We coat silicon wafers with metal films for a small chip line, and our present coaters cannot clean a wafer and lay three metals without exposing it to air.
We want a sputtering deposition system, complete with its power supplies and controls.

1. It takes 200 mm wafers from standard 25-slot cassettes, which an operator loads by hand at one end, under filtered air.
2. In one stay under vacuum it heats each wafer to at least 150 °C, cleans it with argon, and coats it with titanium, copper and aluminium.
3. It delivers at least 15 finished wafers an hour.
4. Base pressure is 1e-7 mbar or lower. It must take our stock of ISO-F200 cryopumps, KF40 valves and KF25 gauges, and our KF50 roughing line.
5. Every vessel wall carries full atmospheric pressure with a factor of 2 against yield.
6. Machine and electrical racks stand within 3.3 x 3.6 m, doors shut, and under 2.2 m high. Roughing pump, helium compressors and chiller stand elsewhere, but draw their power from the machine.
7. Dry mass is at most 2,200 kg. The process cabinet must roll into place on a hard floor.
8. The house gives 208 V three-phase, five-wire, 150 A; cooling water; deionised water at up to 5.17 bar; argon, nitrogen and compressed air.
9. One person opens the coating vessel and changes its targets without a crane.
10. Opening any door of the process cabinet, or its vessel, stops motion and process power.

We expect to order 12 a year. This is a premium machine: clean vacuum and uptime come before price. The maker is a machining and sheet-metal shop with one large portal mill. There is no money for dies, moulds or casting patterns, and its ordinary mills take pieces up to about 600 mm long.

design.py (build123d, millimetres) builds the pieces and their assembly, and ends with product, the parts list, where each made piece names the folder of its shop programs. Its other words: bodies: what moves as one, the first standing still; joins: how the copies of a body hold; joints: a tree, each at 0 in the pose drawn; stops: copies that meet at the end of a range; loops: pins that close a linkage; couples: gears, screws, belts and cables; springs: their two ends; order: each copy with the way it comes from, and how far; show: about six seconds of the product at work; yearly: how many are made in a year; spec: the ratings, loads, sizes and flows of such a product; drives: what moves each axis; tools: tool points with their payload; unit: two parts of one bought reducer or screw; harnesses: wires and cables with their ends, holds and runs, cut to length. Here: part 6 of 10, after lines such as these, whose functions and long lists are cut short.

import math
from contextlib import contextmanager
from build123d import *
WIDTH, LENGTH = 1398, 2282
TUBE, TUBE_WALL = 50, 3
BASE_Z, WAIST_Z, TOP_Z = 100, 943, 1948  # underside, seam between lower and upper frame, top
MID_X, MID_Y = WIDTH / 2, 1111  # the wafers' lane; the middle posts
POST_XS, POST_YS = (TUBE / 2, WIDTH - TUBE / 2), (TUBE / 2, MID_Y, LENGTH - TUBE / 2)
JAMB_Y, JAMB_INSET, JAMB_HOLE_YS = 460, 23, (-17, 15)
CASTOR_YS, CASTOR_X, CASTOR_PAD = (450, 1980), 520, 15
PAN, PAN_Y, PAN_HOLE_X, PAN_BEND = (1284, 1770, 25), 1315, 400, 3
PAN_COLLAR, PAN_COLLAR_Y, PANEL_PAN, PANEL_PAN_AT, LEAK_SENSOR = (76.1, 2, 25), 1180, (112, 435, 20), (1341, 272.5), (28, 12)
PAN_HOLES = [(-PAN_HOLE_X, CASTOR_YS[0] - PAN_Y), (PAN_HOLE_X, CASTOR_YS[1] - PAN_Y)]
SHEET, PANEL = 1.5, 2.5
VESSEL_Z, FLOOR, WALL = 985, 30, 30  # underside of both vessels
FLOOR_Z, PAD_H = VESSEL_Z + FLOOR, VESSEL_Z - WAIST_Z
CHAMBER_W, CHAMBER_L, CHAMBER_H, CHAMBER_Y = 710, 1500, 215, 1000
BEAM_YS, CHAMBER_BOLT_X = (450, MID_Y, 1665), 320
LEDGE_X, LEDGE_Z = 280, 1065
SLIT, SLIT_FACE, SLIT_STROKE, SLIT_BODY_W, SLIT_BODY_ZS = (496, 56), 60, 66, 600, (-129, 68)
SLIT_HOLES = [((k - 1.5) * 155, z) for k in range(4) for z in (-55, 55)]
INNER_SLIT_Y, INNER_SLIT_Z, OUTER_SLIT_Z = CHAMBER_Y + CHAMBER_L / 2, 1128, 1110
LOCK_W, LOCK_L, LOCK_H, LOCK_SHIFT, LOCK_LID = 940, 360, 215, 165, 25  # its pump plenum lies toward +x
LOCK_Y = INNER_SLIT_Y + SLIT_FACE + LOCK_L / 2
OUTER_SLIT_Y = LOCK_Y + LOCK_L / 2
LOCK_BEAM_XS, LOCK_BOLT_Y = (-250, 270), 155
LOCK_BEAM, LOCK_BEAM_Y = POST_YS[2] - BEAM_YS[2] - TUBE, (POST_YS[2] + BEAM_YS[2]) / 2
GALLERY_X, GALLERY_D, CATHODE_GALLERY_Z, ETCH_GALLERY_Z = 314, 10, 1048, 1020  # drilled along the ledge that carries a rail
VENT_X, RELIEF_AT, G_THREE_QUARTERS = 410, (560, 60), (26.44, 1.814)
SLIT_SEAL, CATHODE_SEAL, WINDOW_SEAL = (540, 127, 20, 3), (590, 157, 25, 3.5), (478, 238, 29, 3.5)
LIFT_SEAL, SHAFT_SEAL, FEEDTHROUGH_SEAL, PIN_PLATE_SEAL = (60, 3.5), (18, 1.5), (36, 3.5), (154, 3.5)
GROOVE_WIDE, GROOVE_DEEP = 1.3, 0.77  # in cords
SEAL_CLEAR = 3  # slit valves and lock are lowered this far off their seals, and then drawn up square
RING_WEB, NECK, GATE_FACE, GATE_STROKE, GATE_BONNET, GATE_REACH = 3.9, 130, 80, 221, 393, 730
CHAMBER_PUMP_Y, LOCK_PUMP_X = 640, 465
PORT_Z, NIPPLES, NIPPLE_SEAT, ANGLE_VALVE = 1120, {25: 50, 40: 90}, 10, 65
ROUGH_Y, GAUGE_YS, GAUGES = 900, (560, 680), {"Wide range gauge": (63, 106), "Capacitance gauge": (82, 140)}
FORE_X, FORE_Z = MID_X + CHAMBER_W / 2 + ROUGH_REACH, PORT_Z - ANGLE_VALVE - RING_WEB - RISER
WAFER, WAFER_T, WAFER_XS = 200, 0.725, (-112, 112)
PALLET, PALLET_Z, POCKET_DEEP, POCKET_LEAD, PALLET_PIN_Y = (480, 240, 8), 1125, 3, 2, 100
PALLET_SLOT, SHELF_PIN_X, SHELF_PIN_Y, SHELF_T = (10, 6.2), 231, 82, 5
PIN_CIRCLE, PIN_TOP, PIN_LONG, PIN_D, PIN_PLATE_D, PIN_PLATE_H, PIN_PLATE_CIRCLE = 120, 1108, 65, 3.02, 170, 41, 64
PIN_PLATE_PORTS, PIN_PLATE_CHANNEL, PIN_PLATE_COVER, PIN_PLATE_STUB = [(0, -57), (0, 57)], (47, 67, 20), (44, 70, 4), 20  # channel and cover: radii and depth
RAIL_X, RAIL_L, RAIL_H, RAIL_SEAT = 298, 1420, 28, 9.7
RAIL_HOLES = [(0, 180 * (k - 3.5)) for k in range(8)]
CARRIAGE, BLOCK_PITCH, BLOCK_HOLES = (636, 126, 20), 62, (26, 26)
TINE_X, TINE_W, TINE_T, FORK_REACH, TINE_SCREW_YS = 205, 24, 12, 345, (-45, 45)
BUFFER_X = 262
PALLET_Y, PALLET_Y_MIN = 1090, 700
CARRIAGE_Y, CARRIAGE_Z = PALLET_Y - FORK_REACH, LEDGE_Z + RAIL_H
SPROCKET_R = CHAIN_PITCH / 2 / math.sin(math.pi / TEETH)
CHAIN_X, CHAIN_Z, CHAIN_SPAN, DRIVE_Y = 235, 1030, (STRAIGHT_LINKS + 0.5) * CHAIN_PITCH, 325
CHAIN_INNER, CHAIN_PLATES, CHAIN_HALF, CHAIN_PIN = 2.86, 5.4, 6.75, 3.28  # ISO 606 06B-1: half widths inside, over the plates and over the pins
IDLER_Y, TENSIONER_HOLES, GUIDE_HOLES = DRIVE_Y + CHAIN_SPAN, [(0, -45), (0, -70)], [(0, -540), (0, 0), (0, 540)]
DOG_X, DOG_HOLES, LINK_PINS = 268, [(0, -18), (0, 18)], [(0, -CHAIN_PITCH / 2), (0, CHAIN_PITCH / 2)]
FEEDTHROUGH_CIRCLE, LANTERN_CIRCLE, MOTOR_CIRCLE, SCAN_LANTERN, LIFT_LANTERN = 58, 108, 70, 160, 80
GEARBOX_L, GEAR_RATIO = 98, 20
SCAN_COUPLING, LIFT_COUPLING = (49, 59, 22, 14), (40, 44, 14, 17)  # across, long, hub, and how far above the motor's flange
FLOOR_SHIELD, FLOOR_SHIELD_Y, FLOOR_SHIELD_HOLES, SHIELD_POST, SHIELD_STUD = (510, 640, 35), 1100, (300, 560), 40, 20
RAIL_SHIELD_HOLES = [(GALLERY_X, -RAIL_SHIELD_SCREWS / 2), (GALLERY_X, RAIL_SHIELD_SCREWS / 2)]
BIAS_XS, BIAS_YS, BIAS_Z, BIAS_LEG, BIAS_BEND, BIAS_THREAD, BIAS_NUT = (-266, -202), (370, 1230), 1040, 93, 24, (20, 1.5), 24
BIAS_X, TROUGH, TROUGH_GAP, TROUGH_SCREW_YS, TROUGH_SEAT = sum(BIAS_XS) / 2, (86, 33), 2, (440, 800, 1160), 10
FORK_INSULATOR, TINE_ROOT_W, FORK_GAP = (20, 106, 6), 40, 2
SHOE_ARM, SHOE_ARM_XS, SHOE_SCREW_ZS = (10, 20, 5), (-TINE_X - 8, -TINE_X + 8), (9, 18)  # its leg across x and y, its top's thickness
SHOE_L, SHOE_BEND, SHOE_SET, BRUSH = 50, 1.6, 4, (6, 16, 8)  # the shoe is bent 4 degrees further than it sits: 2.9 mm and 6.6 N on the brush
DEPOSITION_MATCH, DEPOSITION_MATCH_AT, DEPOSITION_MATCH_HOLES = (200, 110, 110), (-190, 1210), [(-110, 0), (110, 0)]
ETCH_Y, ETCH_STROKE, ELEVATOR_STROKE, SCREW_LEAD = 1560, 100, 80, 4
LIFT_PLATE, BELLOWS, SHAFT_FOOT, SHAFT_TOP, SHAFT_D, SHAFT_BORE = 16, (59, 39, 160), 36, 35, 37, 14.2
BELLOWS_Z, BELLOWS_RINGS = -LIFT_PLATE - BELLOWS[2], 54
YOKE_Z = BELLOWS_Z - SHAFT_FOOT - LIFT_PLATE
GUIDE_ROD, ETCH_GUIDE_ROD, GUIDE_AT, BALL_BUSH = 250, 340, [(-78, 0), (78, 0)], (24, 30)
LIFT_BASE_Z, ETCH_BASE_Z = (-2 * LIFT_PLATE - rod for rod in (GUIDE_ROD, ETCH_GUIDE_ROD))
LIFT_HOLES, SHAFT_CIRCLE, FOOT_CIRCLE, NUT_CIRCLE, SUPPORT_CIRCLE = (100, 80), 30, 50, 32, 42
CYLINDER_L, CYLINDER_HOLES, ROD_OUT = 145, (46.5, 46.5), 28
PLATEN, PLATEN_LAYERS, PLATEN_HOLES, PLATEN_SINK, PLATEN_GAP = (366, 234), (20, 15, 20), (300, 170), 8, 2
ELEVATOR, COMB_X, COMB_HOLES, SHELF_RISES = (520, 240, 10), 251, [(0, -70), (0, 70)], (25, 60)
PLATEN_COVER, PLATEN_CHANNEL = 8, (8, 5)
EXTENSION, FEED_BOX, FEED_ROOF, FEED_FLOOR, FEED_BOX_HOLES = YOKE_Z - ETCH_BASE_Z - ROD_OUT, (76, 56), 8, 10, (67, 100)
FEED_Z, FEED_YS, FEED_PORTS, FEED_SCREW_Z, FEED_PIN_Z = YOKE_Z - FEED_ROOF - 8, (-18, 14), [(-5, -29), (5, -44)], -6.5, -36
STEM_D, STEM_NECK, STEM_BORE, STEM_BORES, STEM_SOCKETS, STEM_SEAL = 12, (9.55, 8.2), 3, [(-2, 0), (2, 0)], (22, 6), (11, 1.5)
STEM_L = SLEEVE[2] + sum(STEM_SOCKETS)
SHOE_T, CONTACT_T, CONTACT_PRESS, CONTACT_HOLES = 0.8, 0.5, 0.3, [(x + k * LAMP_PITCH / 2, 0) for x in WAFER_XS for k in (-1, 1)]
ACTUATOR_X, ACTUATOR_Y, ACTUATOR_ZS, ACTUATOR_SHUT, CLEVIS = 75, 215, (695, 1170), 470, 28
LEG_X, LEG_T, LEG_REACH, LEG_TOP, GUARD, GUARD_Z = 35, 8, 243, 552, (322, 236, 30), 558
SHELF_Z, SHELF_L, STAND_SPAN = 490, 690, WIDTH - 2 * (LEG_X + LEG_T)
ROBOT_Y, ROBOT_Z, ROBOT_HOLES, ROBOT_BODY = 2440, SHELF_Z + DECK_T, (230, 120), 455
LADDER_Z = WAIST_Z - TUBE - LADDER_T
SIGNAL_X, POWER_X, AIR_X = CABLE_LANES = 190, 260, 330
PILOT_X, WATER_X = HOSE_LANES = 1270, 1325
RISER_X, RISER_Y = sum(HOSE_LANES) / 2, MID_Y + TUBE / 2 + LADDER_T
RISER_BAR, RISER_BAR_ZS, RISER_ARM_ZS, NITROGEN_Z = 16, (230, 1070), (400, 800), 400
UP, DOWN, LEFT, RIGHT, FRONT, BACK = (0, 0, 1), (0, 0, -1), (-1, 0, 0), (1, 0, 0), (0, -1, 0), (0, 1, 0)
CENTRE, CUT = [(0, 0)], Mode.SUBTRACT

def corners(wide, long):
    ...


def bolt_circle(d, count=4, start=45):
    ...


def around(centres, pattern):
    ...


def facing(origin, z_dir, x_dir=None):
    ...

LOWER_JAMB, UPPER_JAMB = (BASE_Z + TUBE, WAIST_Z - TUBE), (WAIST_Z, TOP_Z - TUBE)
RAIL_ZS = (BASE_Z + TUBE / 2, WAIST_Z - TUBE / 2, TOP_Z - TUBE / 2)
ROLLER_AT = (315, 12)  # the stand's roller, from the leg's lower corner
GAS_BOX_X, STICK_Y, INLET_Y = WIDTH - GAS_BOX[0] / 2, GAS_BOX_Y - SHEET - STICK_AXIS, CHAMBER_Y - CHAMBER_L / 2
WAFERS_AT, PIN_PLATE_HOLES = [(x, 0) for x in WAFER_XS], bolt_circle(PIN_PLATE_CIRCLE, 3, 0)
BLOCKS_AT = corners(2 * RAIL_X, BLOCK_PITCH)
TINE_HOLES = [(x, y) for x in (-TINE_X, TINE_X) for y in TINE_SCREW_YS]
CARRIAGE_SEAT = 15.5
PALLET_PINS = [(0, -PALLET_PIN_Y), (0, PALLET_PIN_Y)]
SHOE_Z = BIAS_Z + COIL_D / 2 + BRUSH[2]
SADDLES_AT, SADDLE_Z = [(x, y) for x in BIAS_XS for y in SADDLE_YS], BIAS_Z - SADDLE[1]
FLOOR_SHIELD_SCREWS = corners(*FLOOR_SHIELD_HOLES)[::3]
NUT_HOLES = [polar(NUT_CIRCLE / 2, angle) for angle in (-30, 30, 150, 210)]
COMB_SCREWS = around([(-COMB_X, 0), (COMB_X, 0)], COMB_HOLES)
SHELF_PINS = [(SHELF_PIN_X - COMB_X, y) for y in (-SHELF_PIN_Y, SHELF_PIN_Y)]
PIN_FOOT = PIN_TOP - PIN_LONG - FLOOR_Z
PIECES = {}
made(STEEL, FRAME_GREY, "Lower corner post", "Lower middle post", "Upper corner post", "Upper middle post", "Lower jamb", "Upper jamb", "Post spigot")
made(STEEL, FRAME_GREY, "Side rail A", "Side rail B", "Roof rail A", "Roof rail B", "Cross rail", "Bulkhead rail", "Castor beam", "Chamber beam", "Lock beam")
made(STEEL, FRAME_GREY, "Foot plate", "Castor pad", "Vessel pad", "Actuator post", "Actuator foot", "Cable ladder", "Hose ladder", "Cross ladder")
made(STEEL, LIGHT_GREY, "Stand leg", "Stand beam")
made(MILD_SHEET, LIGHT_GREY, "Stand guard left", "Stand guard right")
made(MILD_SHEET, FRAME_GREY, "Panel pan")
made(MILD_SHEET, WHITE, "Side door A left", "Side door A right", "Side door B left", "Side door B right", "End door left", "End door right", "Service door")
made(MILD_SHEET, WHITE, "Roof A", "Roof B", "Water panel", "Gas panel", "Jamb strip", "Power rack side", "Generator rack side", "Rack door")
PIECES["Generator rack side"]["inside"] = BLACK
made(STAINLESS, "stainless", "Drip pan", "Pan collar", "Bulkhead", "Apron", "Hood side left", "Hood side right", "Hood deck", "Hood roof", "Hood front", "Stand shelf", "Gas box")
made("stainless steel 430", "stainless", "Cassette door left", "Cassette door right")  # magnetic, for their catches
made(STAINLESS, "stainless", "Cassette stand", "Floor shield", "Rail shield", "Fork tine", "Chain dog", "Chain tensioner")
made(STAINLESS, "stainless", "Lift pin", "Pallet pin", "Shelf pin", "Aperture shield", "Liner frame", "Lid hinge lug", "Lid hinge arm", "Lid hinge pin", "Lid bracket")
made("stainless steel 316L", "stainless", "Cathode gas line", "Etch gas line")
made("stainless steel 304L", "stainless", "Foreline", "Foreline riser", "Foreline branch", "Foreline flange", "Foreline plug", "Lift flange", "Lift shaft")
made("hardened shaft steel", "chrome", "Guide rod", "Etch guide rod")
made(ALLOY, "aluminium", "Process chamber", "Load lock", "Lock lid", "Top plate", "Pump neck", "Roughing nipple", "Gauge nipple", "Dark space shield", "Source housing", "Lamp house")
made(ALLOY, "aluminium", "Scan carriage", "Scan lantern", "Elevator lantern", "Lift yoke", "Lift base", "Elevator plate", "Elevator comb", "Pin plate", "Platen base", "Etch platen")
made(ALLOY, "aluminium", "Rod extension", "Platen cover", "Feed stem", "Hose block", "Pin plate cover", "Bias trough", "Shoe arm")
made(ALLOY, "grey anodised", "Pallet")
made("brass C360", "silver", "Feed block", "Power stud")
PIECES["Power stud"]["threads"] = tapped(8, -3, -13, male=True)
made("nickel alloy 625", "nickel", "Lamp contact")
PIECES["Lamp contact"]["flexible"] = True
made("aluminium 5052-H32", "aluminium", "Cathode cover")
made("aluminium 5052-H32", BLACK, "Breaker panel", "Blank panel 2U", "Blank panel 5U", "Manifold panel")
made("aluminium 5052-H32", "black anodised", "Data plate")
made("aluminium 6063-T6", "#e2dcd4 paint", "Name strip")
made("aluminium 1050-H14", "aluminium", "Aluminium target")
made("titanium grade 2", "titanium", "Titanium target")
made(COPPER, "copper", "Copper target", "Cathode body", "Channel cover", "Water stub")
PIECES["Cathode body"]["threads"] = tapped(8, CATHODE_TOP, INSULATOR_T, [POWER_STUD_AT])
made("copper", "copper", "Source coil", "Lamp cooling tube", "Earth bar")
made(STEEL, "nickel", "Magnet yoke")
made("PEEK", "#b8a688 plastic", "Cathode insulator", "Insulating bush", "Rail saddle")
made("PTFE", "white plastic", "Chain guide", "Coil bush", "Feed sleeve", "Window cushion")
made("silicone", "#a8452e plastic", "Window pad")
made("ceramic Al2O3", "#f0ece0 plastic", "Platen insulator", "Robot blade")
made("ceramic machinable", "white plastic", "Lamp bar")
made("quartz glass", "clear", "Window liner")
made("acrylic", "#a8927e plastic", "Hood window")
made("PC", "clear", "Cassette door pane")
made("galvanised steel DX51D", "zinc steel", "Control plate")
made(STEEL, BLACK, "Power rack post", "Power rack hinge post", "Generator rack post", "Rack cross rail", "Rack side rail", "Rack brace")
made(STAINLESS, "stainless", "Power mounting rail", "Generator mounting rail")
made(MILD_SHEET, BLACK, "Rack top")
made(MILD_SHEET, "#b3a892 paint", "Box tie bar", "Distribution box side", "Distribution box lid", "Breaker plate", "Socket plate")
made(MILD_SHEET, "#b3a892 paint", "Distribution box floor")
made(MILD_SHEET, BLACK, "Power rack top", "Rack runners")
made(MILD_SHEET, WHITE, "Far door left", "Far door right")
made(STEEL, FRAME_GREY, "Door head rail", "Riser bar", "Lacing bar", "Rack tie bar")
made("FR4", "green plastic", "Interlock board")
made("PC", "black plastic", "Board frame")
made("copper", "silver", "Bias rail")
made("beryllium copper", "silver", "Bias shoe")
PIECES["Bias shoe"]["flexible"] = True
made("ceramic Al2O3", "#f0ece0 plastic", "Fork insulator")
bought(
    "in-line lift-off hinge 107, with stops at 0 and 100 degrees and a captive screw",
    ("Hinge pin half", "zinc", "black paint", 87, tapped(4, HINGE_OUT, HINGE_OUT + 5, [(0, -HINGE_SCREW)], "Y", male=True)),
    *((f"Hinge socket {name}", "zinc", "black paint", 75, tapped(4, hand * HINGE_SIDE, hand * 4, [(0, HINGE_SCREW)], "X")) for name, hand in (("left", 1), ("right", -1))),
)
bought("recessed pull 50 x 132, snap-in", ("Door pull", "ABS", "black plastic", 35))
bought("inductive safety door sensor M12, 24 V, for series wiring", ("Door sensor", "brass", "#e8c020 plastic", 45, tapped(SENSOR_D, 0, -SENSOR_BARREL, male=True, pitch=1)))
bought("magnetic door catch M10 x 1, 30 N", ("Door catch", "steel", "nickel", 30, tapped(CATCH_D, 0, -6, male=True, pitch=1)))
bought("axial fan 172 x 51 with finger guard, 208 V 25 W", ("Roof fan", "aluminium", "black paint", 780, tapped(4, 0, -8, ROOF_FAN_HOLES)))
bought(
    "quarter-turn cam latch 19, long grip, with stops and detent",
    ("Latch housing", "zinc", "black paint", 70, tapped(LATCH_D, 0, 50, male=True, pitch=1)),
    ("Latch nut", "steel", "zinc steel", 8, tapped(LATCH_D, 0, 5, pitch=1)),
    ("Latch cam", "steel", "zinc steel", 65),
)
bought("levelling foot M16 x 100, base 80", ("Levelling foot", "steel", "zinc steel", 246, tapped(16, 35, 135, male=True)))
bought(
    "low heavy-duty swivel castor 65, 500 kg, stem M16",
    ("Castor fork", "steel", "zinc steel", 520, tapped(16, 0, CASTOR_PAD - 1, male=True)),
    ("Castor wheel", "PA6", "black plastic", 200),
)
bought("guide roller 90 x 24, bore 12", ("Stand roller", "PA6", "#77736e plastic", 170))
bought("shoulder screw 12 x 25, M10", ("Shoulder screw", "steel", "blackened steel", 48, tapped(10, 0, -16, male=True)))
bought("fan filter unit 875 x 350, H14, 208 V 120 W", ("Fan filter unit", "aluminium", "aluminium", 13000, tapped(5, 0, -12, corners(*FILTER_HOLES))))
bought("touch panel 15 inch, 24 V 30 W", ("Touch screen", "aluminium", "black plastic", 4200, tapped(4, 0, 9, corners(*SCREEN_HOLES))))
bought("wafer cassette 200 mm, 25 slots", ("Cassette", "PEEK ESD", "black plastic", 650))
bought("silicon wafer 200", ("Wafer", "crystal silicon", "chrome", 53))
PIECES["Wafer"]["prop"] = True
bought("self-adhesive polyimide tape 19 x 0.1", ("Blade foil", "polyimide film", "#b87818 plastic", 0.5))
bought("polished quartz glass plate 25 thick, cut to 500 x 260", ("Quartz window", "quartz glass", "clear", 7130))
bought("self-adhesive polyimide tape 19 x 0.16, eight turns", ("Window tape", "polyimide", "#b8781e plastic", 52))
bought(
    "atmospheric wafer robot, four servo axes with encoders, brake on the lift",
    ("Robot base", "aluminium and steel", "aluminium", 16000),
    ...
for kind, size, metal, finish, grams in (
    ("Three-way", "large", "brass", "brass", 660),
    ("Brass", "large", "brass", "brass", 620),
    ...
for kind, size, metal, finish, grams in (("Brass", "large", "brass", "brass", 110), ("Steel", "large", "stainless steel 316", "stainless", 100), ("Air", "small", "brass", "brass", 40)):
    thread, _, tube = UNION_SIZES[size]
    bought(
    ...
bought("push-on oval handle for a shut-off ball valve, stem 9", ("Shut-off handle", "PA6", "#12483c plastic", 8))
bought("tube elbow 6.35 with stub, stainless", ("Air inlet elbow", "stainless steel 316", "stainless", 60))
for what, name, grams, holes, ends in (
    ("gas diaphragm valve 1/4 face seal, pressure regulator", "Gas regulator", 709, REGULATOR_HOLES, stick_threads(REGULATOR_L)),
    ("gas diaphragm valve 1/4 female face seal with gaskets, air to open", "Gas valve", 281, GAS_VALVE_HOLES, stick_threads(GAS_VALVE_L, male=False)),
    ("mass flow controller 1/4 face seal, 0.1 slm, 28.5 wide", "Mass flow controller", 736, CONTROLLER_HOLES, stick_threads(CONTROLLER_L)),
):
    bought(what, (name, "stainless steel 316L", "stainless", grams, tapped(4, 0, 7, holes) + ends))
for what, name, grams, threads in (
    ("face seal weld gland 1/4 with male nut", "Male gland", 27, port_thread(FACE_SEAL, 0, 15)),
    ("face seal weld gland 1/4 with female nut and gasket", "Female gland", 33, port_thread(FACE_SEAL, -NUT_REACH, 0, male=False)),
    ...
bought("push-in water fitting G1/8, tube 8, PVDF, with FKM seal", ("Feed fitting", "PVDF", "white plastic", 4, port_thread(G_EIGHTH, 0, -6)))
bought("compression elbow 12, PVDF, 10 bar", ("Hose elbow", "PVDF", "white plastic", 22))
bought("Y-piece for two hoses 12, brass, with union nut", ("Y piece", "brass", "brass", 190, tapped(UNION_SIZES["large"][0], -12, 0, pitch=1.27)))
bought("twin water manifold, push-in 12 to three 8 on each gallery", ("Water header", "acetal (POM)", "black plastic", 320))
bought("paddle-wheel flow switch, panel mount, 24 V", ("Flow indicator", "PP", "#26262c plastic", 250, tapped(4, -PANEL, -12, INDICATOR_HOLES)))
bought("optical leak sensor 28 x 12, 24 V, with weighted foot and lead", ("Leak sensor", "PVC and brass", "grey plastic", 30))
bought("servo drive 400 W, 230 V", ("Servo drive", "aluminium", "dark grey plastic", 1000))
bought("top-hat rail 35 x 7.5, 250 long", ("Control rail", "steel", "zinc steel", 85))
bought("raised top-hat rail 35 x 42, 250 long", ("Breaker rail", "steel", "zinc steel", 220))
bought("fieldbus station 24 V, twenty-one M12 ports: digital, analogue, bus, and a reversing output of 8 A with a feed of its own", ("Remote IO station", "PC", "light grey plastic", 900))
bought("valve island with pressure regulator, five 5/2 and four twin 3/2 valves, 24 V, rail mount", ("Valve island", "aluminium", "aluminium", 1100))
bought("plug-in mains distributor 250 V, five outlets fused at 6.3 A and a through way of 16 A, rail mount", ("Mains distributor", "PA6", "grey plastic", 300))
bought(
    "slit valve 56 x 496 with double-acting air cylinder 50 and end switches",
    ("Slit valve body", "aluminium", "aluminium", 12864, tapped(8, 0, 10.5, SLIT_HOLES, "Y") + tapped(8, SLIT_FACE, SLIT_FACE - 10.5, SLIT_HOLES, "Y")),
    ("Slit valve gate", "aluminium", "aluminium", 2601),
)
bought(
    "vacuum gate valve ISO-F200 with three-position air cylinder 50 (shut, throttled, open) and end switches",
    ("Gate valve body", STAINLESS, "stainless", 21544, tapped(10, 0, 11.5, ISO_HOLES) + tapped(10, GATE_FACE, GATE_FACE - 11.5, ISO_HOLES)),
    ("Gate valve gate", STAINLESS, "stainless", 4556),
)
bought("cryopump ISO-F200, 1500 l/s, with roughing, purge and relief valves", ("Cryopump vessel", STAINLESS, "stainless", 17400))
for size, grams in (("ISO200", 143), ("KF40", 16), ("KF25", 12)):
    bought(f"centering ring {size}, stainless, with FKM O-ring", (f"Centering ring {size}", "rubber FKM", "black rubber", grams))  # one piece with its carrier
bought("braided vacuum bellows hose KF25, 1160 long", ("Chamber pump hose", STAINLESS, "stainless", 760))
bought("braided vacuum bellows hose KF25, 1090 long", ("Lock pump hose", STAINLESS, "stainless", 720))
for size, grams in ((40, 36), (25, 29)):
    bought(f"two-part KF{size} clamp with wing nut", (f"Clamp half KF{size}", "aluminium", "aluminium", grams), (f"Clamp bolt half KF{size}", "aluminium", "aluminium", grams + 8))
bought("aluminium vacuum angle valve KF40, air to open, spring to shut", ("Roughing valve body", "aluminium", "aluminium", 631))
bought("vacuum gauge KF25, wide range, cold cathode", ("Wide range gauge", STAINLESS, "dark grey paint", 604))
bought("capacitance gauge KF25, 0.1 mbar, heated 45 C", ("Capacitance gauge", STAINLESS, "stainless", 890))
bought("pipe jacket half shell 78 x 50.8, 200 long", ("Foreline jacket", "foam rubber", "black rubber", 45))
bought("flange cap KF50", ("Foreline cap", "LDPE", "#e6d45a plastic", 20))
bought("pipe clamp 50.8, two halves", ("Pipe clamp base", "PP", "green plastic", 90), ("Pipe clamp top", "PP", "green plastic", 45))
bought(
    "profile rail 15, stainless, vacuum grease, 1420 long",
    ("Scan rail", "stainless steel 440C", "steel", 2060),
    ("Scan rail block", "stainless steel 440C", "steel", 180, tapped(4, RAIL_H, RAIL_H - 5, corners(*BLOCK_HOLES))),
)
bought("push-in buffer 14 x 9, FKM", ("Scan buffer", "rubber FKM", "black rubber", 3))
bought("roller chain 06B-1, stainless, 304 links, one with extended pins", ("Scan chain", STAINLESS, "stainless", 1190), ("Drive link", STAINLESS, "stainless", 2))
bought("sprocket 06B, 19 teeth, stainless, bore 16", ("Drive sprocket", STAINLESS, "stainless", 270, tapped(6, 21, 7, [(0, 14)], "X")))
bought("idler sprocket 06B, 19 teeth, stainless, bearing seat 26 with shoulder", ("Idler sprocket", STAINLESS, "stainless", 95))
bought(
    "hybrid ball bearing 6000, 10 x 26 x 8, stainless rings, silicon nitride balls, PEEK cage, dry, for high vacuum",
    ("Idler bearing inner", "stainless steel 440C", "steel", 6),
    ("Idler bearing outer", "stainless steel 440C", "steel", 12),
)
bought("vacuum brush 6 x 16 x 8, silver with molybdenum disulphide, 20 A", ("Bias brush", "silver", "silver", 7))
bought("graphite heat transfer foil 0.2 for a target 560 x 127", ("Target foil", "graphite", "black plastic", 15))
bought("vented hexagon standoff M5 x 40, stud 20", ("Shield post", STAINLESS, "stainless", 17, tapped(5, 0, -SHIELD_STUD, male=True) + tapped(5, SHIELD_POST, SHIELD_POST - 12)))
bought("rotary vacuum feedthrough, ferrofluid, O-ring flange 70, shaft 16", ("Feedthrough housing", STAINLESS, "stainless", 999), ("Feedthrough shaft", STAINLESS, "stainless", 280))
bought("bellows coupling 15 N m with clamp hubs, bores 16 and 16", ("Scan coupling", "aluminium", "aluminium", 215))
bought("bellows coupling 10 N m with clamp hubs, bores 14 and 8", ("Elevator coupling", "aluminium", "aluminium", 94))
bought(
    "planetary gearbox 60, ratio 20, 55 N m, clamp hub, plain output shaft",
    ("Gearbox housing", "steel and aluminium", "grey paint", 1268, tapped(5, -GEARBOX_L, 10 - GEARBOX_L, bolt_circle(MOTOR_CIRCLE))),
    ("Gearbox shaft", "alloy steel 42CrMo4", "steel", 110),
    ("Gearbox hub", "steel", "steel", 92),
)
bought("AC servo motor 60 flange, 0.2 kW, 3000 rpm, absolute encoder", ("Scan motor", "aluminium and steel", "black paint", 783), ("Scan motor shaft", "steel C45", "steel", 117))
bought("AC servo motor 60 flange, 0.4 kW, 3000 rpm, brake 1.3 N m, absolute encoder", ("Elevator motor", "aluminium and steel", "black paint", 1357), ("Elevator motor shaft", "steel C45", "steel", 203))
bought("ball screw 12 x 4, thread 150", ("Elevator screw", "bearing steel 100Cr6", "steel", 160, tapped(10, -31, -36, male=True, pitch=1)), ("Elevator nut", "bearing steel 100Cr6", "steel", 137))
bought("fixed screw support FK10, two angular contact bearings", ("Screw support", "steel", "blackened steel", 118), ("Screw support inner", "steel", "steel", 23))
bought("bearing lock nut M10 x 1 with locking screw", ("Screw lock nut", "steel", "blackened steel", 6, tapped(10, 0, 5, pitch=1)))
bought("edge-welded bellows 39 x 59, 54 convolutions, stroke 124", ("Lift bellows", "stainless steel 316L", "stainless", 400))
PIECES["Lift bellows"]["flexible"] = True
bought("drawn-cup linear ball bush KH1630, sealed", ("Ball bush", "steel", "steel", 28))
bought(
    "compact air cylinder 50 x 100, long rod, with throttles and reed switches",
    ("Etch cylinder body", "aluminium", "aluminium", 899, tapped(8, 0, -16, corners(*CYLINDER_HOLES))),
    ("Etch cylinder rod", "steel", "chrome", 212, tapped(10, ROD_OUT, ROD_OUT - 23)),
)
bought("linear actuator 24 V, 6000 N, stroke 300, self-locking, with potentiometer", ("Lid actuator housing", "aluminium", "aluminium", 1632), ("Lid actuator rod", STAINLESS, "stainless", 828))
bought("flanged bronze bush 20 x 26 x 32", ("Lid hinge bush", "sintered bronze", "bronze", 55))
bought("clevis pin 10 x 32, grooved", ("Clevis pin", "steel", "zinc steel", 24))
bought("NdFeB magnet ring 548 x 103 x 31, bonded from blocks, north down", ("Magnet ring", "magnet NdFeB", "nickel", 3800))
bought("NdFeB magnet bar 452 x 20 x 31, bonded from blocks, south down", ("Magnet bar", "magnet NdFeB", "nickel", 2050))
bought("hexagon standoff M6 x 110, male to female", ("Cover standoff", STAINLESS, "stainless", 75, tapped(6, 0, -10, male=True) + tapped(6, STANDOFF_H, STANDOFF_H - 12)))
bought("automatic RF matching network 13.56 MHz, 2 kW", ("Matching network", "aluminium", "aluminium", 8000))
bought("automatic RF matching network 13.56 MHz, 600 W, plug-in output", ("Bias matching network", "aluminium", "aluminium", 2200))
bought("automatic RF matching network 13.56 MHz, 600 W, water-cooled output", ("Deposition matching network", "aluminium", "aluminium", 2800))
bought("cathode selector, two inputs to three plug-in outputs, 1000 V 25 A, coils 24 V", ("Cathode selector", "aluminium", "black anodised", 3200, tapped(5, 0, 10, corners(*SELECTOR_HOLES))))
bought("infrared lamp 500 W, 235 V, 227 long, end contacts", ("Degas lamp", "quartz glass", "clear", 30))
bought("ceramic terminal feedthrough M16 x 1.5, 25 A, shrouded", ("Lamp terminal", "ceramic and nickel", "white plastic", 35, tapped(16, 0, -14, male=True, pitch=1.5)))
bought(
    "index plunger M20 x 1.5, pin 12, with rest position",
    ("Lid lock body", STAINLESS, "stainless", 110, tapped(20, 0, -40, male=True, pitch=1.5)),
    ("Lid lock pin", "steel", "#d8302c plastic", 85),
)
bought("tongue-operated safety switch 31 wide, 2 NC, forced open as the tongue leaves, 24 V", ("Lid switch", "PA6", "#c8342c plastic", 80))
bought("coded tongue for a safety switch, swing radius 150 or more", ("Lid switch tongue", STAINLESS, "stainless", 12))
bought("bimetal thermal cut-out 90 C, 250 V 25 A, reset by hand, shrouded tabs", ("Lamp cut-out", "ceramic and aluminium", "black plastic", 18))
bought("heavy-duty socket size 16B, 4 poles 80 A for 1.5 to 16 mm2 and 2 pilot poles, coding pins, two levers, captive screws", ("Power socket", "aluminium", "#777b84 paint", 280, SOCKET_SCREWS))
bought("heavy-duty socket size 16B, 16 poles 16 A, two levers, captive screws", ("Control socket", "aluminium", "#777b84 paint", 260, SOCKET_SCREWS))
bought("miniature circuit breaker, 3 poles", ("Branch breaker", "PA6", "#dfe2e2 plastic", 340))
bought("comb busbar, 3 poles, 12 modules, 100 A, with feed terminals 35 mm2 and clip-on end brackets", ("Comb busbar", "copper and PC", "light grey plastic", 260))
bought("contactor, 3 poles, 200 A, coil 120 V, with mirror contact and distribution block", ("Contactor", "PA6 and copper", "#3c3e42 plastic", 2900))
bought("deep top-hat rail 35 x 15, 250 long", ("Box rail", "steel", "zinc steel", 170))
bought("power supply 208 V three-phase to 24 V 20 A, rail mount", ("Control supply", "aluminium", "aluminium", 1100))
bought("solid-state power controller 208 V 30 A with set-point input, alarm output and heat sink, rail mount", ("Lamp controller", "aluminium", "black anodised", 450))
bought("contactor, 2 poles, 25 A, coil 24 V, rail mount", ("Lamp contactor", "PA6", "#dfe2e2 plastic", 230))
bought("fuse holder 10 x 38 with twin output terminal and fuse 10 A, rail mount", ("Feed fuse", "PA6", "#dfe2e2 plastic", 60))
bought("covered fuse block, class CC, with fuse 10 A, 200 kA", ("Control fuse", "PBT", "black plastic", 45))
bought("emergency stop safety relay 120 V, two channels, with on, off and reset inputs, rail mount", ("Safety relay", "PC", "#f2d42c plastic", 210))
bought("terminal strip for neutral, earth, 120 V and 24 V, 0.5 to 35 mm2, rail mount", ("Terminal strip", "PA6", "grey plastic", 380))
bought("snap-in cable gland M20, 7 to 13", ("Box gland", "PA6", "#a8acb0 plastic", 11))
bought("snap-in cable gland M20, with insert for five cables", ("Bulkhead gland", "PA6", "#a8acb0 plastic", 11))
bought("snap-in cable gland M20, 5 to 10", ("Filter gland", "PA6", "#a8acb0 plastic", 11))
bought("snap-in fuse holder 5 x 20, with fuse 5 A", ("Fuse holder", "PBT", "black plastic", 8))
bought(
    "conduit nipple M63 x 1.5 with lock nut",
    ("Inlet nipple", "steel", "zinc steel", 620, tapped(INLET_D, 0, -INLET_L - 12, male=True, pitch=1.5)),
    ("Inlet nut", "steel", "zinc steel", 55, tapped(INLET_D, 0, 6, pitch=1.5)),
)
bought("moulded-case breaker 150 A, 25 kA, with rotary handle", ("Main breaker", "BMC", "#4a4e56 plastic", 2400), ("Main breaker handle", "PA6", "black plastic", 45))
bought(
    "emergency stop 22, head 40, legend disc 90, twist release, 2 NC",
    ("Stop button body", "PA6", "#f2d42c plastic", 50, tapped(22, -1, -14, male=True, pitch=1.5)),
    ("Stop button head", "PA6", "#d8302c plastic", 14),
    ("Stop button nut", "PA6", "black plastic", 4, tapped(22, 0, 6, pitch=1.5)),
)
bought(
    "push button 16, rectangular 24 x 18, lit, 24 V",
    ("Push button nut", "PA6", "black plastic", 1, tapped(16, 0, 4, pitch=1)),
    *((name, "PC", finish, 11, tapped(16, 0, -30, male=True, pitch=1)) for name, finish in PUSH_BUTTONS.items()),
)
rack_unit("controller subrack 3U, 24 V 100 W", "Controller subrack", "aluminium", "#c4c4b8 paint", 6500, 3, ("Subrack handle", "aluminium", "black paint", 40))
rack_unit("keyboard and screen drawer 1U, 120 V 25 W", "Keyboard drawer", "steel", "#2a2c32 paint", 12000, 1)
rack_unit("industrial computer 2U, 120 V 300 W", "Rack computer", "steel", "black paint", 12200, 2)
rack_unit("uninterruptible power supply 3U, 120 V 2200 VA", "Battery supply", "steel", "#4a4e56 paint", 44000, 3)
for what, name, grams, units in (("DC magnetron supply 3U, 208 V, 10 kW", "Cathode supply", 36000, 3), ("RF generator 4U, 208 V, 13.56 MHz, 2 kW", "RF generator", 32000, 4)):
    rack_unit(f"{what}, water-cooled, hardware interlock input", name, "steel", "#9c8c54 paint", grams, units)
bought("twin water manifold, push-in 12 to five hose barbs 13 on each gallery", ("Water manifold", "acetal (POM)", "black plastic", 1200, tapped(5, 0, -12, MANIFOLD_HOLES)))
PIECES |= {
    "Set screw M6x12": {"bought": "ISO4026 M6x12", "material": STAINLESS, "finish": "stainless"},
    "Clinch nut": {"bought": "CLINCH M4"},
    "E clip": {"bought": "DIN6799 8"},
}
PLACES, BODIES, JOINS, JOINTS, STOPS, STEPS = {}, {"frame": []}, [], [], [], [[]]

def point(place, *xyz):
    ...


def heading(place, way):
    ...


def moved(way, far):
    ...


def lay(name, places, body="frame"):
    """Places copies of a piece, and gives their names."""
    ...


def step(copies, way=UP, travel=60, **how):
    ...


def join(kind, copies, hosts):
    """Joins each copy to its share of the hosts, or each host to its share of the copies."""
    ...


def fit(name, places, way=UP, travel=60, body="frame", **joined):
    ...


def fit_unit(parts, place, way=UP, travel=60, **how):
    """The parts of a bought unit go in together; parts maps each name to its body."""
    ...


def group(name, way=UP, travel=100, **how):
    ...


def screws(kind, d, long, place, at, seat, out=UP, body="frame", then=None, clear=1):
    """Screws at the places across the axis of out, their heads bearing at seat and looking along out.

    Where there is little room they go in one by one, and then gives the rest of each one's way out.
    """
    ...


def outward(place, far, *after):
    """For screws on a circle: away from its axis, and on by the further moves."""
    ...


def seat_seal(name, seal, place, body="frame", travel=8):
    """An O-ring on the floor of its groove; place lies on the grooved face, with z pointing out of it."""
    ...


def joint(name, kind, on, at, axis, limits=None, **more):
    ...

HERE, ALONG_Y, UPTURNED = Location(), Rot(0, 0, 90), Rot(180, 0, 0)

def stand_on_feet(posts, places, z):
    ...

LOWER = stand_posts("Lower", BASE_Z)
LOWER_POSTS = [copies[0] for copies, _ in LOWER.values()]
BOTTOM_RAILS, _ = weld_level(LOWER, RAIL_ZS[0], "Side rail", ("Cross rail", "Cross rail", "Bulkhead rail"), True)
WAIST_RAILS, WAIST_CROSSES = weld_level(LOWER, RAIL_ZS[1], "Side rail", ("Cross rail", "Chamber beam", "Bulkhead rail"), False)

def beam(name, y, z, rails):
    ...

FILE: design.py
def build_lower_frame():
    near, far = (beam("Chamber beam", y, RAIL_ZS[1], WAIST_RAILS) for y in BEAM_YS[::2])
    lock_beams = fit("Lock beam", [Pos(MID_X + x, LOCK_BEAM_Y, RAIL_ZS[1]) * ALONG_Y for x in LOCK_BEAM_XS], weld=far)
    join("weld", lock_beams, WAIST_CROSSES[2])
    fit("Vessel pad", [Pos(MID_X + x, y, WAIST_Z) for x, y in CHAMBER_BOLTS], weld=near + WAIST_CROSSES[1] + far)
    fit("Vessel pad", [Pos(MID_X + x, y, WAIST_Z) for x, y in LOCK_BOLTS], weld=lock_beams)
    ladders = fit("Cable ladder", Pos(0, 0, LADDER_Z), DOWN, weld=sum(WAIST_CROSSES, near + far))
    ladders += fit("Hose ladder", Pos(0, 0, LADDER_Z), DOWN, weld=sum(WAIST_CROSSES[:2], near + far))
    fit("Cross ladder", Pos((AIR_X + PILOT_X) / 2, 0, LADDER_Z) * ALONG_Y, DOWN, weld=ladders)
    riser = lay("Riser bar", facing((0, RISER_Y, 0), FRONT))
    step(riser, path=[(0, 30, 0), (0, 0, LADDER_Z - RISER_BAR_ZS[1] - 10), (-200, 0, 0)])
    join("weld", riser, LOWER[1, 1][0])
    fit("Lower jamb", Pos(POST_XS[1], JAMB_Y, LOWER_JAMB[0]), RIGHT, weld=BOTTOM_RAILS[1, 0] + WAIST_RAILS[1, 0])
    post = fit("Actuator post", Pos(MID_X + ACTUATOR_X, ACTUATOR_Y, BASE_Z + TUBE), weld=beam("Cross rail", ACTUATOR_Y, RAIL_ZS[0], BOTTOM_RAILS))
    fit("Actuator foot", ACTUATOR, weld=post)
    castor_beams = [beam("Castor beam", y, RAIL_ZS[0], BOTTOM_RAILS)[0] for y in CASTOR_YS]
    castors = [(MID_X + x, y) for y in CASTOR_YS for x in (-CASTOR_X, CASTOR_X)]
    fit("Castor pad", [Pos(x, y, BASE_Z) for x, y in castors], DOWN, 20, weld=castor_beams)
    panel_pan = fit("Panel pan", Pos(*PANEL_PAN_AT, BASE_Z - PANEL_PAN[2]), DOWN, 20, weld=BOTTOM_RAILS[1, 0] + castor_beams[:1])
    fit("Post spigot", [place * Pos(0, 0, WAIST_Z - BASE_Z) for _, place in LOWER.values()], weld=LOWER_POSTS)
    legs = fit("Stand leg", [facing((x, LENGTH, BASE_Z), RIGHT) for x in (LEG_X, WIDTH - LEG_X - LEG_T)], BACK, weld=LOWER[0, 2][0] + LOWER[1, 2][0])
    for y in (-ROBOT_HOLES[1] / 2, ROBOT_HOLES[1] / 2):
        fit("Stand beam", Pos(MID_X, ROBOT_Y + y, SHELF_Z - TUBE / 2), UP, 130, weld=legs)
    stand_on_feet(LOWER_POSTS, [(x, y) for x in POST_XS for y in POST_YS], BASE_Z)
    for x, y in castors:
        fit_unit({"Castor fork": "frame", "Castor wheel": "frame"}, Pos(x, y, BASE_Z - CASTOR_PAD), DOWN, 20)
    for x, out in ((LEG_X, LEFT), (WIDTH - LEG_X, RIGHT)):
        axle = facing((x, LENGTH + ROLLER_AT[0], BASE_Z + ROLLER_AT[1]), out)
        fit("Stand roller", axle, out)
        fit("Shoulder screw", axle, out)
    floor = BASE_Z + TUBE + SHEET
    with group("drip pan", BACK, PAN[1] + 450):
        pan = fit("Drip pan", Pos(MID_X, PAN_Y, BASE_Z + TUBE))
        fit("Pan collar", Pos(RISER_X, PAN_COLLAR_Y, floor), weld=pan)
        fit("Leak sensor", Pos(MID_X + 200, CASTOR_YS[0] + 30, floor), rests=pan)
    screws("Sealing button", 5, 10, Pos(MID_X, PAN_Y), PAN_HOLES, floor)
    sensor = lay("Leak sensor", Pos(*PANEL_PAN_AT, BASE_Z - PANEL_PAN[2] + SHEET) * Pos(-30, 100))
    step(sensor, path=[moved(UP, 200), moved(RIGHT, 200)])
    join("rests", sensor, panel_pan)


CHAMBER_BOLTS = [(x, y) for y in BEAM_YS for x in (-CHAMBER_BOLT_X, CHAMBER_BOLT_X)]
LOCK_BOLTS = [(x, LOCK_Y + y) for x in LOCK_BEAM_XS for y in (-LOCK_BOLT_Y, LOCK_BOLT_Y)]
LANE, CHAMBER, LOCK = Pos(MID_X, 0, 0), Pos(MID_X, CHAMBER_Y, VESSEL_Z), Pos(MID_X, LOCK_Y, VESSEL_Z)
ACTUATOR = Pos(MID_X + ACTUATOR_X, ACTUATOR_Y, ACTUATOR_ZS[0])
build_lower_frame()

# ---- Vessels; a port's place lies on its flange, with z pointing away from the vessel
ROUGH_PORTS = [facing((MID_X + CHAMBER_W / 2 + NIPPLES[40], ROUGH_Y, PORT_Z), RIGHT), facing((FORE_X, LOCK_Y - LOCK_L / 2 - NIPPLES[40], PORT_Z), FRONT)]
GAUGE_PORTS = [facing((MID_X + x - NIPPLES[25], y, PORT_Z), LEFT, UP) for x, y in (*((-CHAMBER_W / 2, y) for y in GAUGE_YS), (LOCK_SHIFT - LOCK_W / 2, LOCK_Y))]
PUMP_PORTS = [facing((MID_X, CHAMBER_PUMP_Y, VESSEL_Z - NECK), DOWN, LEFT), facing((MID_X + LOCK_PUMP_X, LOCK_Y, VESSEL_Z - NECK), DOWN)]
GAS_INLETS = [facing((MID_X + GALLERY_X, INLET_Y, z), FRONT) for z in (CATHODE_GALLERY_Z, ETCH_GALLERY_Z)]
VENT = facing((MID_X + VENT_X, LOCK_Y - LOCK_L / 2, PORT_Z), FRONT)


def vessel(name, place, pump_port, rough_port, gauge_ports):
    with group(name.lower(), UP, 200):
        shell = fit(name, place)
        for nipple, port in [("Pump neck", pump_port), ("Roughing nipple", rough_port)] + [("Gauge nipple", port) for port in gauge_ports]:
            fit(nipple, port * UPTURNED, heading(port, UP), 20, weld=shell)


def slit_valve(name, y, z):
    fit_unit({"Slit valve body": "frame", "Slit valve gate": name}, Pos(MID_X, y, z), path=[moved(BACK, SEAL_CLEAR), moved(UP, 420)])
    joint(name, "slide", "frame", (MID_X, y + SLIT_FACE / 2, z), DOWN, (0, SLIT_STROKE))


def slit_screws(y, z, out):
    screws("Vented cap", 8, 40, LANE, around([(0, z)], SLIT_HOLES), y + out[1] * WALL, out)


def build_vessels():
    vessel("Process chamber", CHAMBER, PUMP_PORTS[0], ROUGH_PORTS[0], GAUGE_PORTS[:2])
    screws("Cap", 10, 110, LANE, CHAMBER_BOLTS, WAIST_Z - TUBE, DOWN)
    seat_seal("Slit seal", SLIT_SEAL, facing((MID_X, INNER_SLIT_Y, INNER_SLIT_Z), BACK))
    slit_valve("inner slit gate", INNER_SLIT_Y, INNER_SLIT_Z)
    slit_screws(INNER_SLIT_Y, INNER_SLIT_Z, FRONT)
    with group("sealed lock", path=[moved(BACK, SEAL_CLEAR), moved(UP, 250)]):
        vessel("Load lock", LOCK, PUMP_PORTS[1], ROUGH_PORTS[1], GAUGE_PORTS[2:])
        seat_seal("Slit seal", SLIT_SEAL, facing((MID_X, INNER_SLIT_Y + SLIT_FACE, INNER_SLIT_Z), FRONT))
        seat_seal("Slit seal", SLIT_SEAL, facing((MID_X, OUTER_SLIT_Y, OUTER_SLIT_Z), BACK))
    slit_screws(INNER_SLIT_Y + SLIT_FACE, INNER_SLIT_Z, BACK)
    screws("Cap", 10, 110, LANE, LOCK_BOLTS, WAIST_Z - TUBE, DOWN)
    slit_valve("outer slit gate", OUTER_SLIT_Y, OUTER_SLIT_Z)
    slit_screws(OUTER_SLIT_Y, OUTER_SLIT_Z, FRONT)
    fit("Gas inlet", GAS_INLETS, FRONT, 20)
    fit("Vent valve", VENT, FRONT, 20)
    fit("Vent diffuser", VENT * Pos(0, 0, -WALL) * UPTURNED, BACK, 20)


build_vessels()

# ---- Lifts
ETCH_LIFT, LOCK_LIFT = Pos(MID_X, ETCH_Y, VESSEL_Z), LOCK * ALONG_Y
FEED = ETCH_LIFT * Pos(0, 0, FEED_Z)
FEED_FITTINGS = [FEED * facing((x, FEED_YS[1], z), BACK) for x, z in FEED_PORTS]
PIN_PLATE_FITTINGS = [LOCK * facing((x, y, 0), DOWN) for x, y in around(WAFERS_AT, PIN_PLATE_PORTS)]
SPRINGS = []


@contextmanager
def lift(name, place, stroke, rod, base_z):
    """Builds a bellows-sealed lift on the bench, lets the caller add its drive, and bolts it under the vessel."""
    with group(name, path=[(0, 0, -200), (-WIDTH, 0, 0)]):
        flange = fit("Lift flange", place)
        bellows = fit("Lift bellows", place * Pos(0, 0, BELLOWS_Z), DOWN, weld=flange)
        fit("Lift shaft", place * Pos(0, 0, BELLOWS_Z - SHAFT_FOOT), DOWN, 230, name)  # the bellows' lower ring is welded all round to its shoulder, and moves with it
        fit(rod, [place * Pos(x, y, base_z + LIFT_PLATE) for x, y in GUIDE_AT], DOWN)
        screws("Cap", 8, 20, place, GUIDE_AT, -9)
        with group(f"{name} yoke", DOWN, 170):
            yoke = fit("Lift yoke", place * Pos(0, 0, YOKE_Z), body=name)
            fit("Ball bush", [place * Pos(x, y, YOKE_Z) for x, y in GUIDE_AT], body=name, press=yoke)
        yield place * Pos(0, 0, base_z)
        seat_seal("Lift seal", LIFT_SEAL, place)
    screws("Cap", 8, 30, place, corners(*LIFT_HOLES), -LIFT_PLATE, DOWN, then=lambda u, v: [(0, 0, -90)])
    seat_seal("Shaft seal", SHAFT_SEAL, place * Pos(0, 0, SHAFT_TOP), name)
    SPRINGS.append({"copy": bellows[0], "from": ["frame", point(place, 0, 0, -LIFT_PLATE)], "to": [name, point(place, 0, 0, BELLOWS_Z)]})
    joint(name, "slide", "frame", point(place, 0, 0, YOKE_Z), UP, (0, stroke))

def build_etch_lift(place=ETCH_LIFT, body="etch lift"):
    with lift(body, place, ETCH_STROKE, "Etch guide rod", ETCH_BASE_Z) as base:
        fit("Rod extension", base * Pos(0, 0, ROD_OUT), DOWN, body=body)
        screws("Cap", 5, 35, place, bolt_circle(FOOT_CIRCLE), YOKE_Z - FEED_ROOF, DOWN, body, lambda u, v: [(0, 0, -10), (0, -60, 0)])
        with group("etch cylinder", DOWN, 60):
            fit("Lift base", base)
            fit_unit({"Etch cylinder body": "frame", "Etch cylinder rod": body}, base, DOWN)
            screws("Cap", 8, 30, base, corners(*CYLINDER_HOLES), LIFT_PLATE)
        screws("Cap", 8, 30, base, GUIDE_AT, 0, DOWN)
        screws("Cap", 10, 30, base, CENTRE, ROD_OUT + FEED_FLOOR, UP, body, lambda u, v: [(0, -60, 0)])
    top = place * Pos(0, 0, SHAFT_TOP)
    insulator, cover = (top * Pos(0, 0, sum(PLATEN_LAYERS[:k])) for k in (1, 2))
    fit("Platen base", top, UP, 200, body)
    screws("Vented cap", 4, 20, top, bolt_circle(SHAFT_CIRCLE), 12, UP, body)
    seat_seal("Shaft seal", SHAFT_SEAL, insulator, body)
    fit("Platen insulator", insulator, UP, 200, body)
    with group("platen", UP, STEM_L + 200):
        with group("brazed platen"):
            plate = fit("Platen cover", cover, body=body)
            fit("Etch platen", cover * Pos(0, 0, PLATEN_COVER), body=body, braze=plate)
            fit("Feed stem", FEED * Pos(0, 0, -STEM_SOCKETS[0]), DOWN, body=body, braze=plate)
        seat_seal("Shaft seal", SHAFT_SEAL, cover * UPTURNED, body, STEM_L)
        fit("Feed sleeve", FEED, DOWN, STEM_L, body)
    screws("Ceramic cap", 6, 40, top, corners(*PLATEN_HOLES), sum(PLATEN_LAYERS) - PLATEN_SINK, UP, body)
    with group("feed block", path=[(0, 0, -STEM_SOCKETS[0] - 1), (0, -70, 0)]):
        fit("Feed block", FEED, body=body)
        seat_seal("Stem seal", STEM_SEAL, FEED * Pos(0, 0, GROOVE_DEEP * STEM_SEAL[1] - 16), body, 20)
    fit("Set screw M6x12", FEED * facing((0, FEED_YS[0], FEED_SCREW_Z), FRONT), FRONT, 30, body)
    fit("Feed fitting", FEED_FITTINGS, BACK, 30, body)
    match = place * facing((0, -FEED_BOX[1] / 2, YOKE_Z - EXTENSION / 2), FRONT)
    fit("Bias matching network", match, FRONT, 30, body)
    screws("Cap", 4, 12, match, corners(*FEED_BOX_HOLES), 3, UP, body)


def build_elevator(place=LOCK_LIFT, body="elevator", rotor="elevator screw"):
    with lift(body, place, ELEVATOR_STROKE, "Guide rod", LIFT_BASE_Z) as base:
        screws("Cap", 5, 35, place, bolt_circle(FOOT_CIRCLE), YOKE_Z, DOWN, body)
        support = base * Pos(0, 0, 19)
        screw = lay("Elevator screw", support, rotor)
        step(screw + lay("Elevator nut", place * Pos(0, 0, YOKE_Z), body), DOWN, 160)
        screws("Cap", 4, 25, place, NUT_HOLES, YOKE_Z - 10, DOWN, body)
        fit("Lift base", base, DOWN)
        screws("Cap", 8, 30, base, GUIDE_AT, 0, DOWN)
        join("press", fit_unit({"Screw support": "frame", "Screw support inner": rotor}, support, DOWN)[1:], screw)
        screws("Cap", 4, 25, base, bolt_circle(SUPPORT_CIRCLE), -10, DOWN)
        fit("Screw lock nut", support * Pos(0, 0, -31) * UPTURNED, DOWN, 25, rotor)
        coupling = fit("Elevator coupling", base * Pos(0, 0, LIFT_COUPLING[3] - LIFT_LANTERN), DOWN, 30, rotor, clamp=screw)
        fit("Elevator lantern", base, DOWN, 80)
        screws("Cap", 6, 20, base, bolt_circle(LANTERN_CIRCLE), -10, DOWN)
        motor = base * Pos(0, 0, -LIFT_LANTERN)
        join("clamp", coupling, fit_unit({"Elevator motor": "frame", "Elevator motor shaft": rotor}, motor, DOWN)[1:])
        screws("Cap", 5, 16, motor, bolt_circle(MOTOR_CIRCLE), -7.5, DOWN)
    joint(rotor, "hinge", "frame", point(place, 0, 0, LIFT_BASE_Z), UP)
    for k, x in enumerate(WAFER_XS, 1):
        seat = LOCK * Pos(x, 0, FLOOR)
        with group(f"pin plate {k}", UP, 200):
            with group(f"brazed pin plate {k}"):
                plate = fit("Pin plate", seat)
                fit("Pin plate cover", seat, DOWN, braze=plate)
            fit("Lift pin", [seat * Pos(u, v, PIN_FOOT) for u, v in bolt_circle(PIN_CIRCLE)], UP, 20, press=plate)
            seat_seal("Pin plate seal", PIN_PLATE_SEAL, seat * UPTURNED)
        screws("Cap", 6, 45, seat, PIN_PLATE_HOLES, -FLOOR, DOWN, then=lambda u, v: [(0, 0, -520)])
    fit("Water fitting", PIN_PLATE_FITTINGS, DOWN, 520)
    top = LOCK * Pos(0, 0, SHAFT_TOP)
    with group("elevator shelves", UP, 200):
        fit("Elevator plate", top, body=body)
        combs = fit("Elevator comb", [top * Rot(0, 0, turn) * Pos(COMB_X, 0, ELEVATOR[2]) for turn in (0, 180)], body=body)
        for rise in SHELF_RISES:
            pins = [top * Rot(0, 0, turn) * Pos(COMB_X + x, y, ELEVATOR[2] + rise - SHELF_T) for turn in (0, 180) for x, y in SHELF_PINS]
            fit("Shelf pin", pins, DOWN, 12, body, press=combs)
        screws("Vented cap", 5, 20, top, COMB_SCREWS, 4, DOWN, body)
    screws("Vented cap", 4, 16, top, bolt_circle(SHAFT_CIRCLE), ELEVATOR[2], UP, body)
    fit("Pallet", top * Pos(0, 0, ELEVATOR[2] + SHELF_RISES[1]), UP, 150, body, rests=combs)


build_etch_lift()
build_elevator()

# ---- Scan
DRIVE, SCAN_CARRIAGE = Pos(MID_X + CHAIN_X, DRIVE_Y, VESSEL_Z), Pos(MID_X, CARRIAGE_Y, CARRIAGE_Z)


def build_scan_drive(shaft="scan sprocket", rotor="scan motor", idler="scan idler"):
    with group("feedthrough", DOWN, 80):
        spindle = fit_unit({"Feedthrough housing": "frame", "Feedthrough shaft": shaft}, DRIVE)[1:]
        seat_seal("Feedthrough seal", FEEDTHROUGH_SEAL, DRIVE)
    screws("Cap", 5, 20, DRIVE, bolt_circle(FEEDTHROUGH_CIRCLE), -12, DOWN)
    coupling = fit("Scan coupling", DRIVE * Pos(0, 0, SCAN_COUPLING[3] - SCAN_LANTERN), DOWN, 40, shaft, clamp=spindle)
    fit("Scan lantern", DRIVE, DOWN, 160)
    screws("Cap", 6, 20, DRIVE, bolt_circle(LANTERN_CIRCLE), -10, DOWN)
    gearbox, motor = DRIVE * Pos(0, 0, -SCAN_LANTERN), DRIVE * Pos(0, 0, -SCAN_LANTERN - GEARBOX_L) * Rot(0, 0, 180)
    _, output, hub = fit_unit({"Gearbox housing": "frame", "Gearbox shaft": shaft, "Gearbox hub": rotor}, gearbox, DOWN)
    join("clamp", coupling, [output])
    screws("Cap", 5, 16, gearbox, bolt_circle(MOTOR_CIRCLE), -6, DOWN, then=outward(gearbox, 40))
    join("clamp", [hub], fit_unit({"Scan motor": "frame", "Scan motor shaft": rotor}, motor, DOWN)[1:])
    screws("Cap", 5, 16, motor, bolt_circle(MOTOR_CIRCLE), -7.5, DOWN)
    guide, tensioner = CHAMBER * Pos(CHAIN_X, 0, FLOOR), Pos(MID_X + CHAIN_X, IDLER_Y, FLOOR_Z)
    fit("Chain guide", guide, UP, 200)
    screws("Vented cap", 5, 20, guide, GUIDE_HOLES, CHAIN_Z - CHAIN_PLATES - FLOOR_Z)
    stud = fit("Chain tensioner", tensioner, UP, 200)
    screws("Vented cap", 5, 20, tensioner, TENSIONER_HOLES, 6)
    near, far = Pos(MID_X + CHAIN_X, DRIVE_Y, CHAIN_Z), Pos(MID_X + CHAIN_X, IDLER_Y, CHAIN_Z)
    fit("Drive sprocket", near, UP, 40, shaft)
    fit("Set screw M6x12", near * facing((19, 0, 14), RIGHT), RIGHT, 15, shaft)
    inner, outer = fit_unit({"Idler bearing inner": "frame", "Idler bearing outer": idler}, far * Pos(0, 0, -4))
    join("press", [inner], stud)
    wheel = lay("Idler sprocket", far * Rot(0, 0, 180), idler)
    step(wheel, path=[(0, 0, 15), (0, -30, 0), (0, 0, 200)])
    join("press", wheel, [outer])
    step(lay("Scan chain", near), in_place="wound")
    joint(shaft, "hinge", "frame", near.position, UP)
    joint(rotor, "hinge", "frame", motor.position, UP)
    joint(idler, "hinge", "frame", far.position, UP)


def build_scan_carriage(place=SCAN_CARRIAGE, body="scan"):
    for x in (-RAIL_X, RAIL_X):
        seat = Pos(MID_X + x, CHAMBER_Y, LEDGE_Z)
        blocks = lay("Scan rail block", [place * Pos(u, v, -RAIL_H) for u, v in BLOCKS_AT if u == x], body)
        step(lay("Scan rail", seat) + blocks, UP, 150)
        covered = [hole for hole in RAIL_HOLES if abs(CHAMBER_Y + hole[1] - CARRIAGE_Y) < BLOCK_PITCH + 5]
        screws("Vented cap", 4, 16, seat, [hole for hole in RAIL_HOLES if hole not in covered], RAIL_SEAT)
        screws("Vented cap", 4, 16, seat, covered, RAIL_SEAT)
        STEPS[-1][-1]["aside"] = {copy: moved(BACK, 2 * BLOCK_PITCH) for copy in blocks}
    floor, match = LANE * Pos(0, 0, FLOOR_Z), LANE * Pos(*DEPOSITION_MATCH_AT, VESSEL_Z)
    trough = fit("Bias trough", floor, UP, 200)
    screws("Vented cap", 5, 20, floor, [(BIAS_X, y) for y in TROUGH_SCREW_YS], TROUGH_SEAT)
    fit("Rail saddle", [LANE * Pos(x, y, SADDLE_Z) for x, y in SADDLES_AT], press=trough)
    feedthroughs = fit("Bias feedthrough", [LANE * Pos(x, BIAS_YS[1], VESSEL_Z) for x in BIAS_XS], DOWN, 250)
    fit("Bias rail", LANE * Pos(0, 0, BIAS_Z), UP, 260, crimp=feedthroughs)
    fit("Deposition matching network", match, DOWN, 250)
    screws("Cap", 6, 20, match, DEPOSITION_MATCH_HOLES, -3, DOWN, clear=200)
    shield = floor * Pos(0, FLOOR_SHIELD_Y, SHIELD_POST)
    fit("Shield post", [shield * Pos(x, y, -SHIELD_POST) for x, y in corners(*FLOOR_SHIELD_HOLES)])
    fit("Floor shield", shield, UP, 200)
    screws("Vented button", 5, 10, shield, FLOOR_SHIELD_SCREWS, SHEET)
    fit("Drive link", Pos(MID_X + CHAIN_X + SPROCKET_R, CARRIAGE_Y, CHAIN_Z + CHAIN_HALF), UP, 200, body)
    with group("carriage", UP, 200):
        carriage = fit("Scan carriage", place, body=body)
        for out in (FRONT, BACK):
            fit("Scan buffer", [place * facing((x, out[1] * CARRIAGE[1] / 2, CARRIAGE[2] / 2), out) for x in (-BUFFER_X, BUFFER_X)], out, 15, body, press=carriage)
        fit("Chain dog", place * Pos(DOG_X, 0), DOWN, 20, body)
        screws("Vented cap", 4, 20, place, around([(DOG_X, 0)], DOG_HOLES), CARRIAGE_SEAT, UP, body)
        fit("Fork insulator", [place * Pos(x, 0, CARRIAGE[2] - FORK_INSULATOR[2]) for x in (-TINE_X, TINE_X)], body=body)
        tines = fit("Fork tine", [place * Pos(x, 0, CARRIAGE[2]) for x in (-TINE_X, TINE_X)], body=body)
        arm, shoe = place * Pos(0, 0, CARRIAGE[2] + TINE_T), place * Pos(BIAS_XS[0], SHOE_ARM[1] / 2, SHOE_Z - CARRIAGE_Z)
        screws("Ceramic cap", 6, 30, arm, TINE_HOLES, 0, UP, body)
        fit("Shoe arm", arm, UP, 80, body)
        screws("Vented cap", 4, 16, arm, [(x, 0) for x in SHOE_ARM_XS], SHOE_ARM[2], UP, body)
        with group("bias shoe", BACK, 10):
            leaf = fit("Bias shoe", shoe, body=body)
            fit("Bias brush", shoe * Pos(0, SHOE_L - BRUSH[1] / 2), DOWN, body=body, solder=leaf)
        screws("Vented button", 4, 8, shoe, [(0, z) for z in SHOE_SCREW_ZS], SHOE_T, BACK, body)
        fit("Pallet pin", [place * Pos(x, y, CARRIAGE[2]) for x, y in around([(-TINE_X, FORK_REACH), (TINE_X, FORK_REACH)], PALLET_PINS)], DOWN, 20, body, press=tines)
    screws("Vented cap", 4, 20, place, around(BLOCKS_AT, corners(*BLOCK_HOLES)), CARRIAGE_SEAT, UP, body)
    pallet = fit("Pallet", Pos(MID_X, PALLET_Y, PALLET_Z), UP, 100, "pallet")
    fit("Wafer", [Pos(MID_X + x, PALLET_Y, PALLET_Z + PALLET[2] - POCKET_DEEP) for x in WAFER_XS], UP, 100, "pallet", rests=pallet)
    for turn in (0, 180):
        ledge = Pos(MID_X, FLOOR_SHIELD_Y, LEDGE_Z) * Rot(0, 0, turn)
        step(lay("Rail shield", ledge), path=[moved(BACK, 60), moved(UP, 160)])
        screws("Vented button", 4, 8, ledge, RAIL_SHIELD_HOLES, SHEET)
    joint(body, "slide", "frame", place.position, BACK, (PALLET_Y_MIN - PALLET_Y, LOCK_Y - PALLET_Y), after=LOCK_OPEN)
    joint("pallet", "slide", body, (MID_X, PALLET_Y, PALLET_Z), UP, (0, PALLET_LIFT), after={body: ETCH_Y - PALLET_Y}, lifts_off=True, comes_out=True, holds_by="load")
    STOPS.append({"joint": "pallet", "at": 0, "between": [pallet[0], tines[0]]})


LOCK_OPEN = {"elevator": 62, "inner slit gate": SLIT_STROKE}  # the fork passes between the shelves
PALLET_LIFT = VESSEL_Z + SHAFT_TOP + sum(PLATEN_LAYERS) + ETCH_STROKE - PALLET_Z
build_scan_drive()
build_scan_carriage()
for ceramic in ("Ceramic cap screw M6x30", "Ceramic cap screw M6x40"):
    PIECES[ceramic] |= {"material": "ceramic ZrO2", "finish": "white plastic"}


# ---- Pumps, foreline and gauges
def centering_ring(size, face):
    """Lays the ring on a flange whose place has z pointing out of it, and gives the place of the flange that follows."""
    fit(f"Centering ring {size}", face * Pos(0, 0, RING_WEB / 2), heading(face, UP), 10)
    return face * Pos(0, 0, RING_WEB)
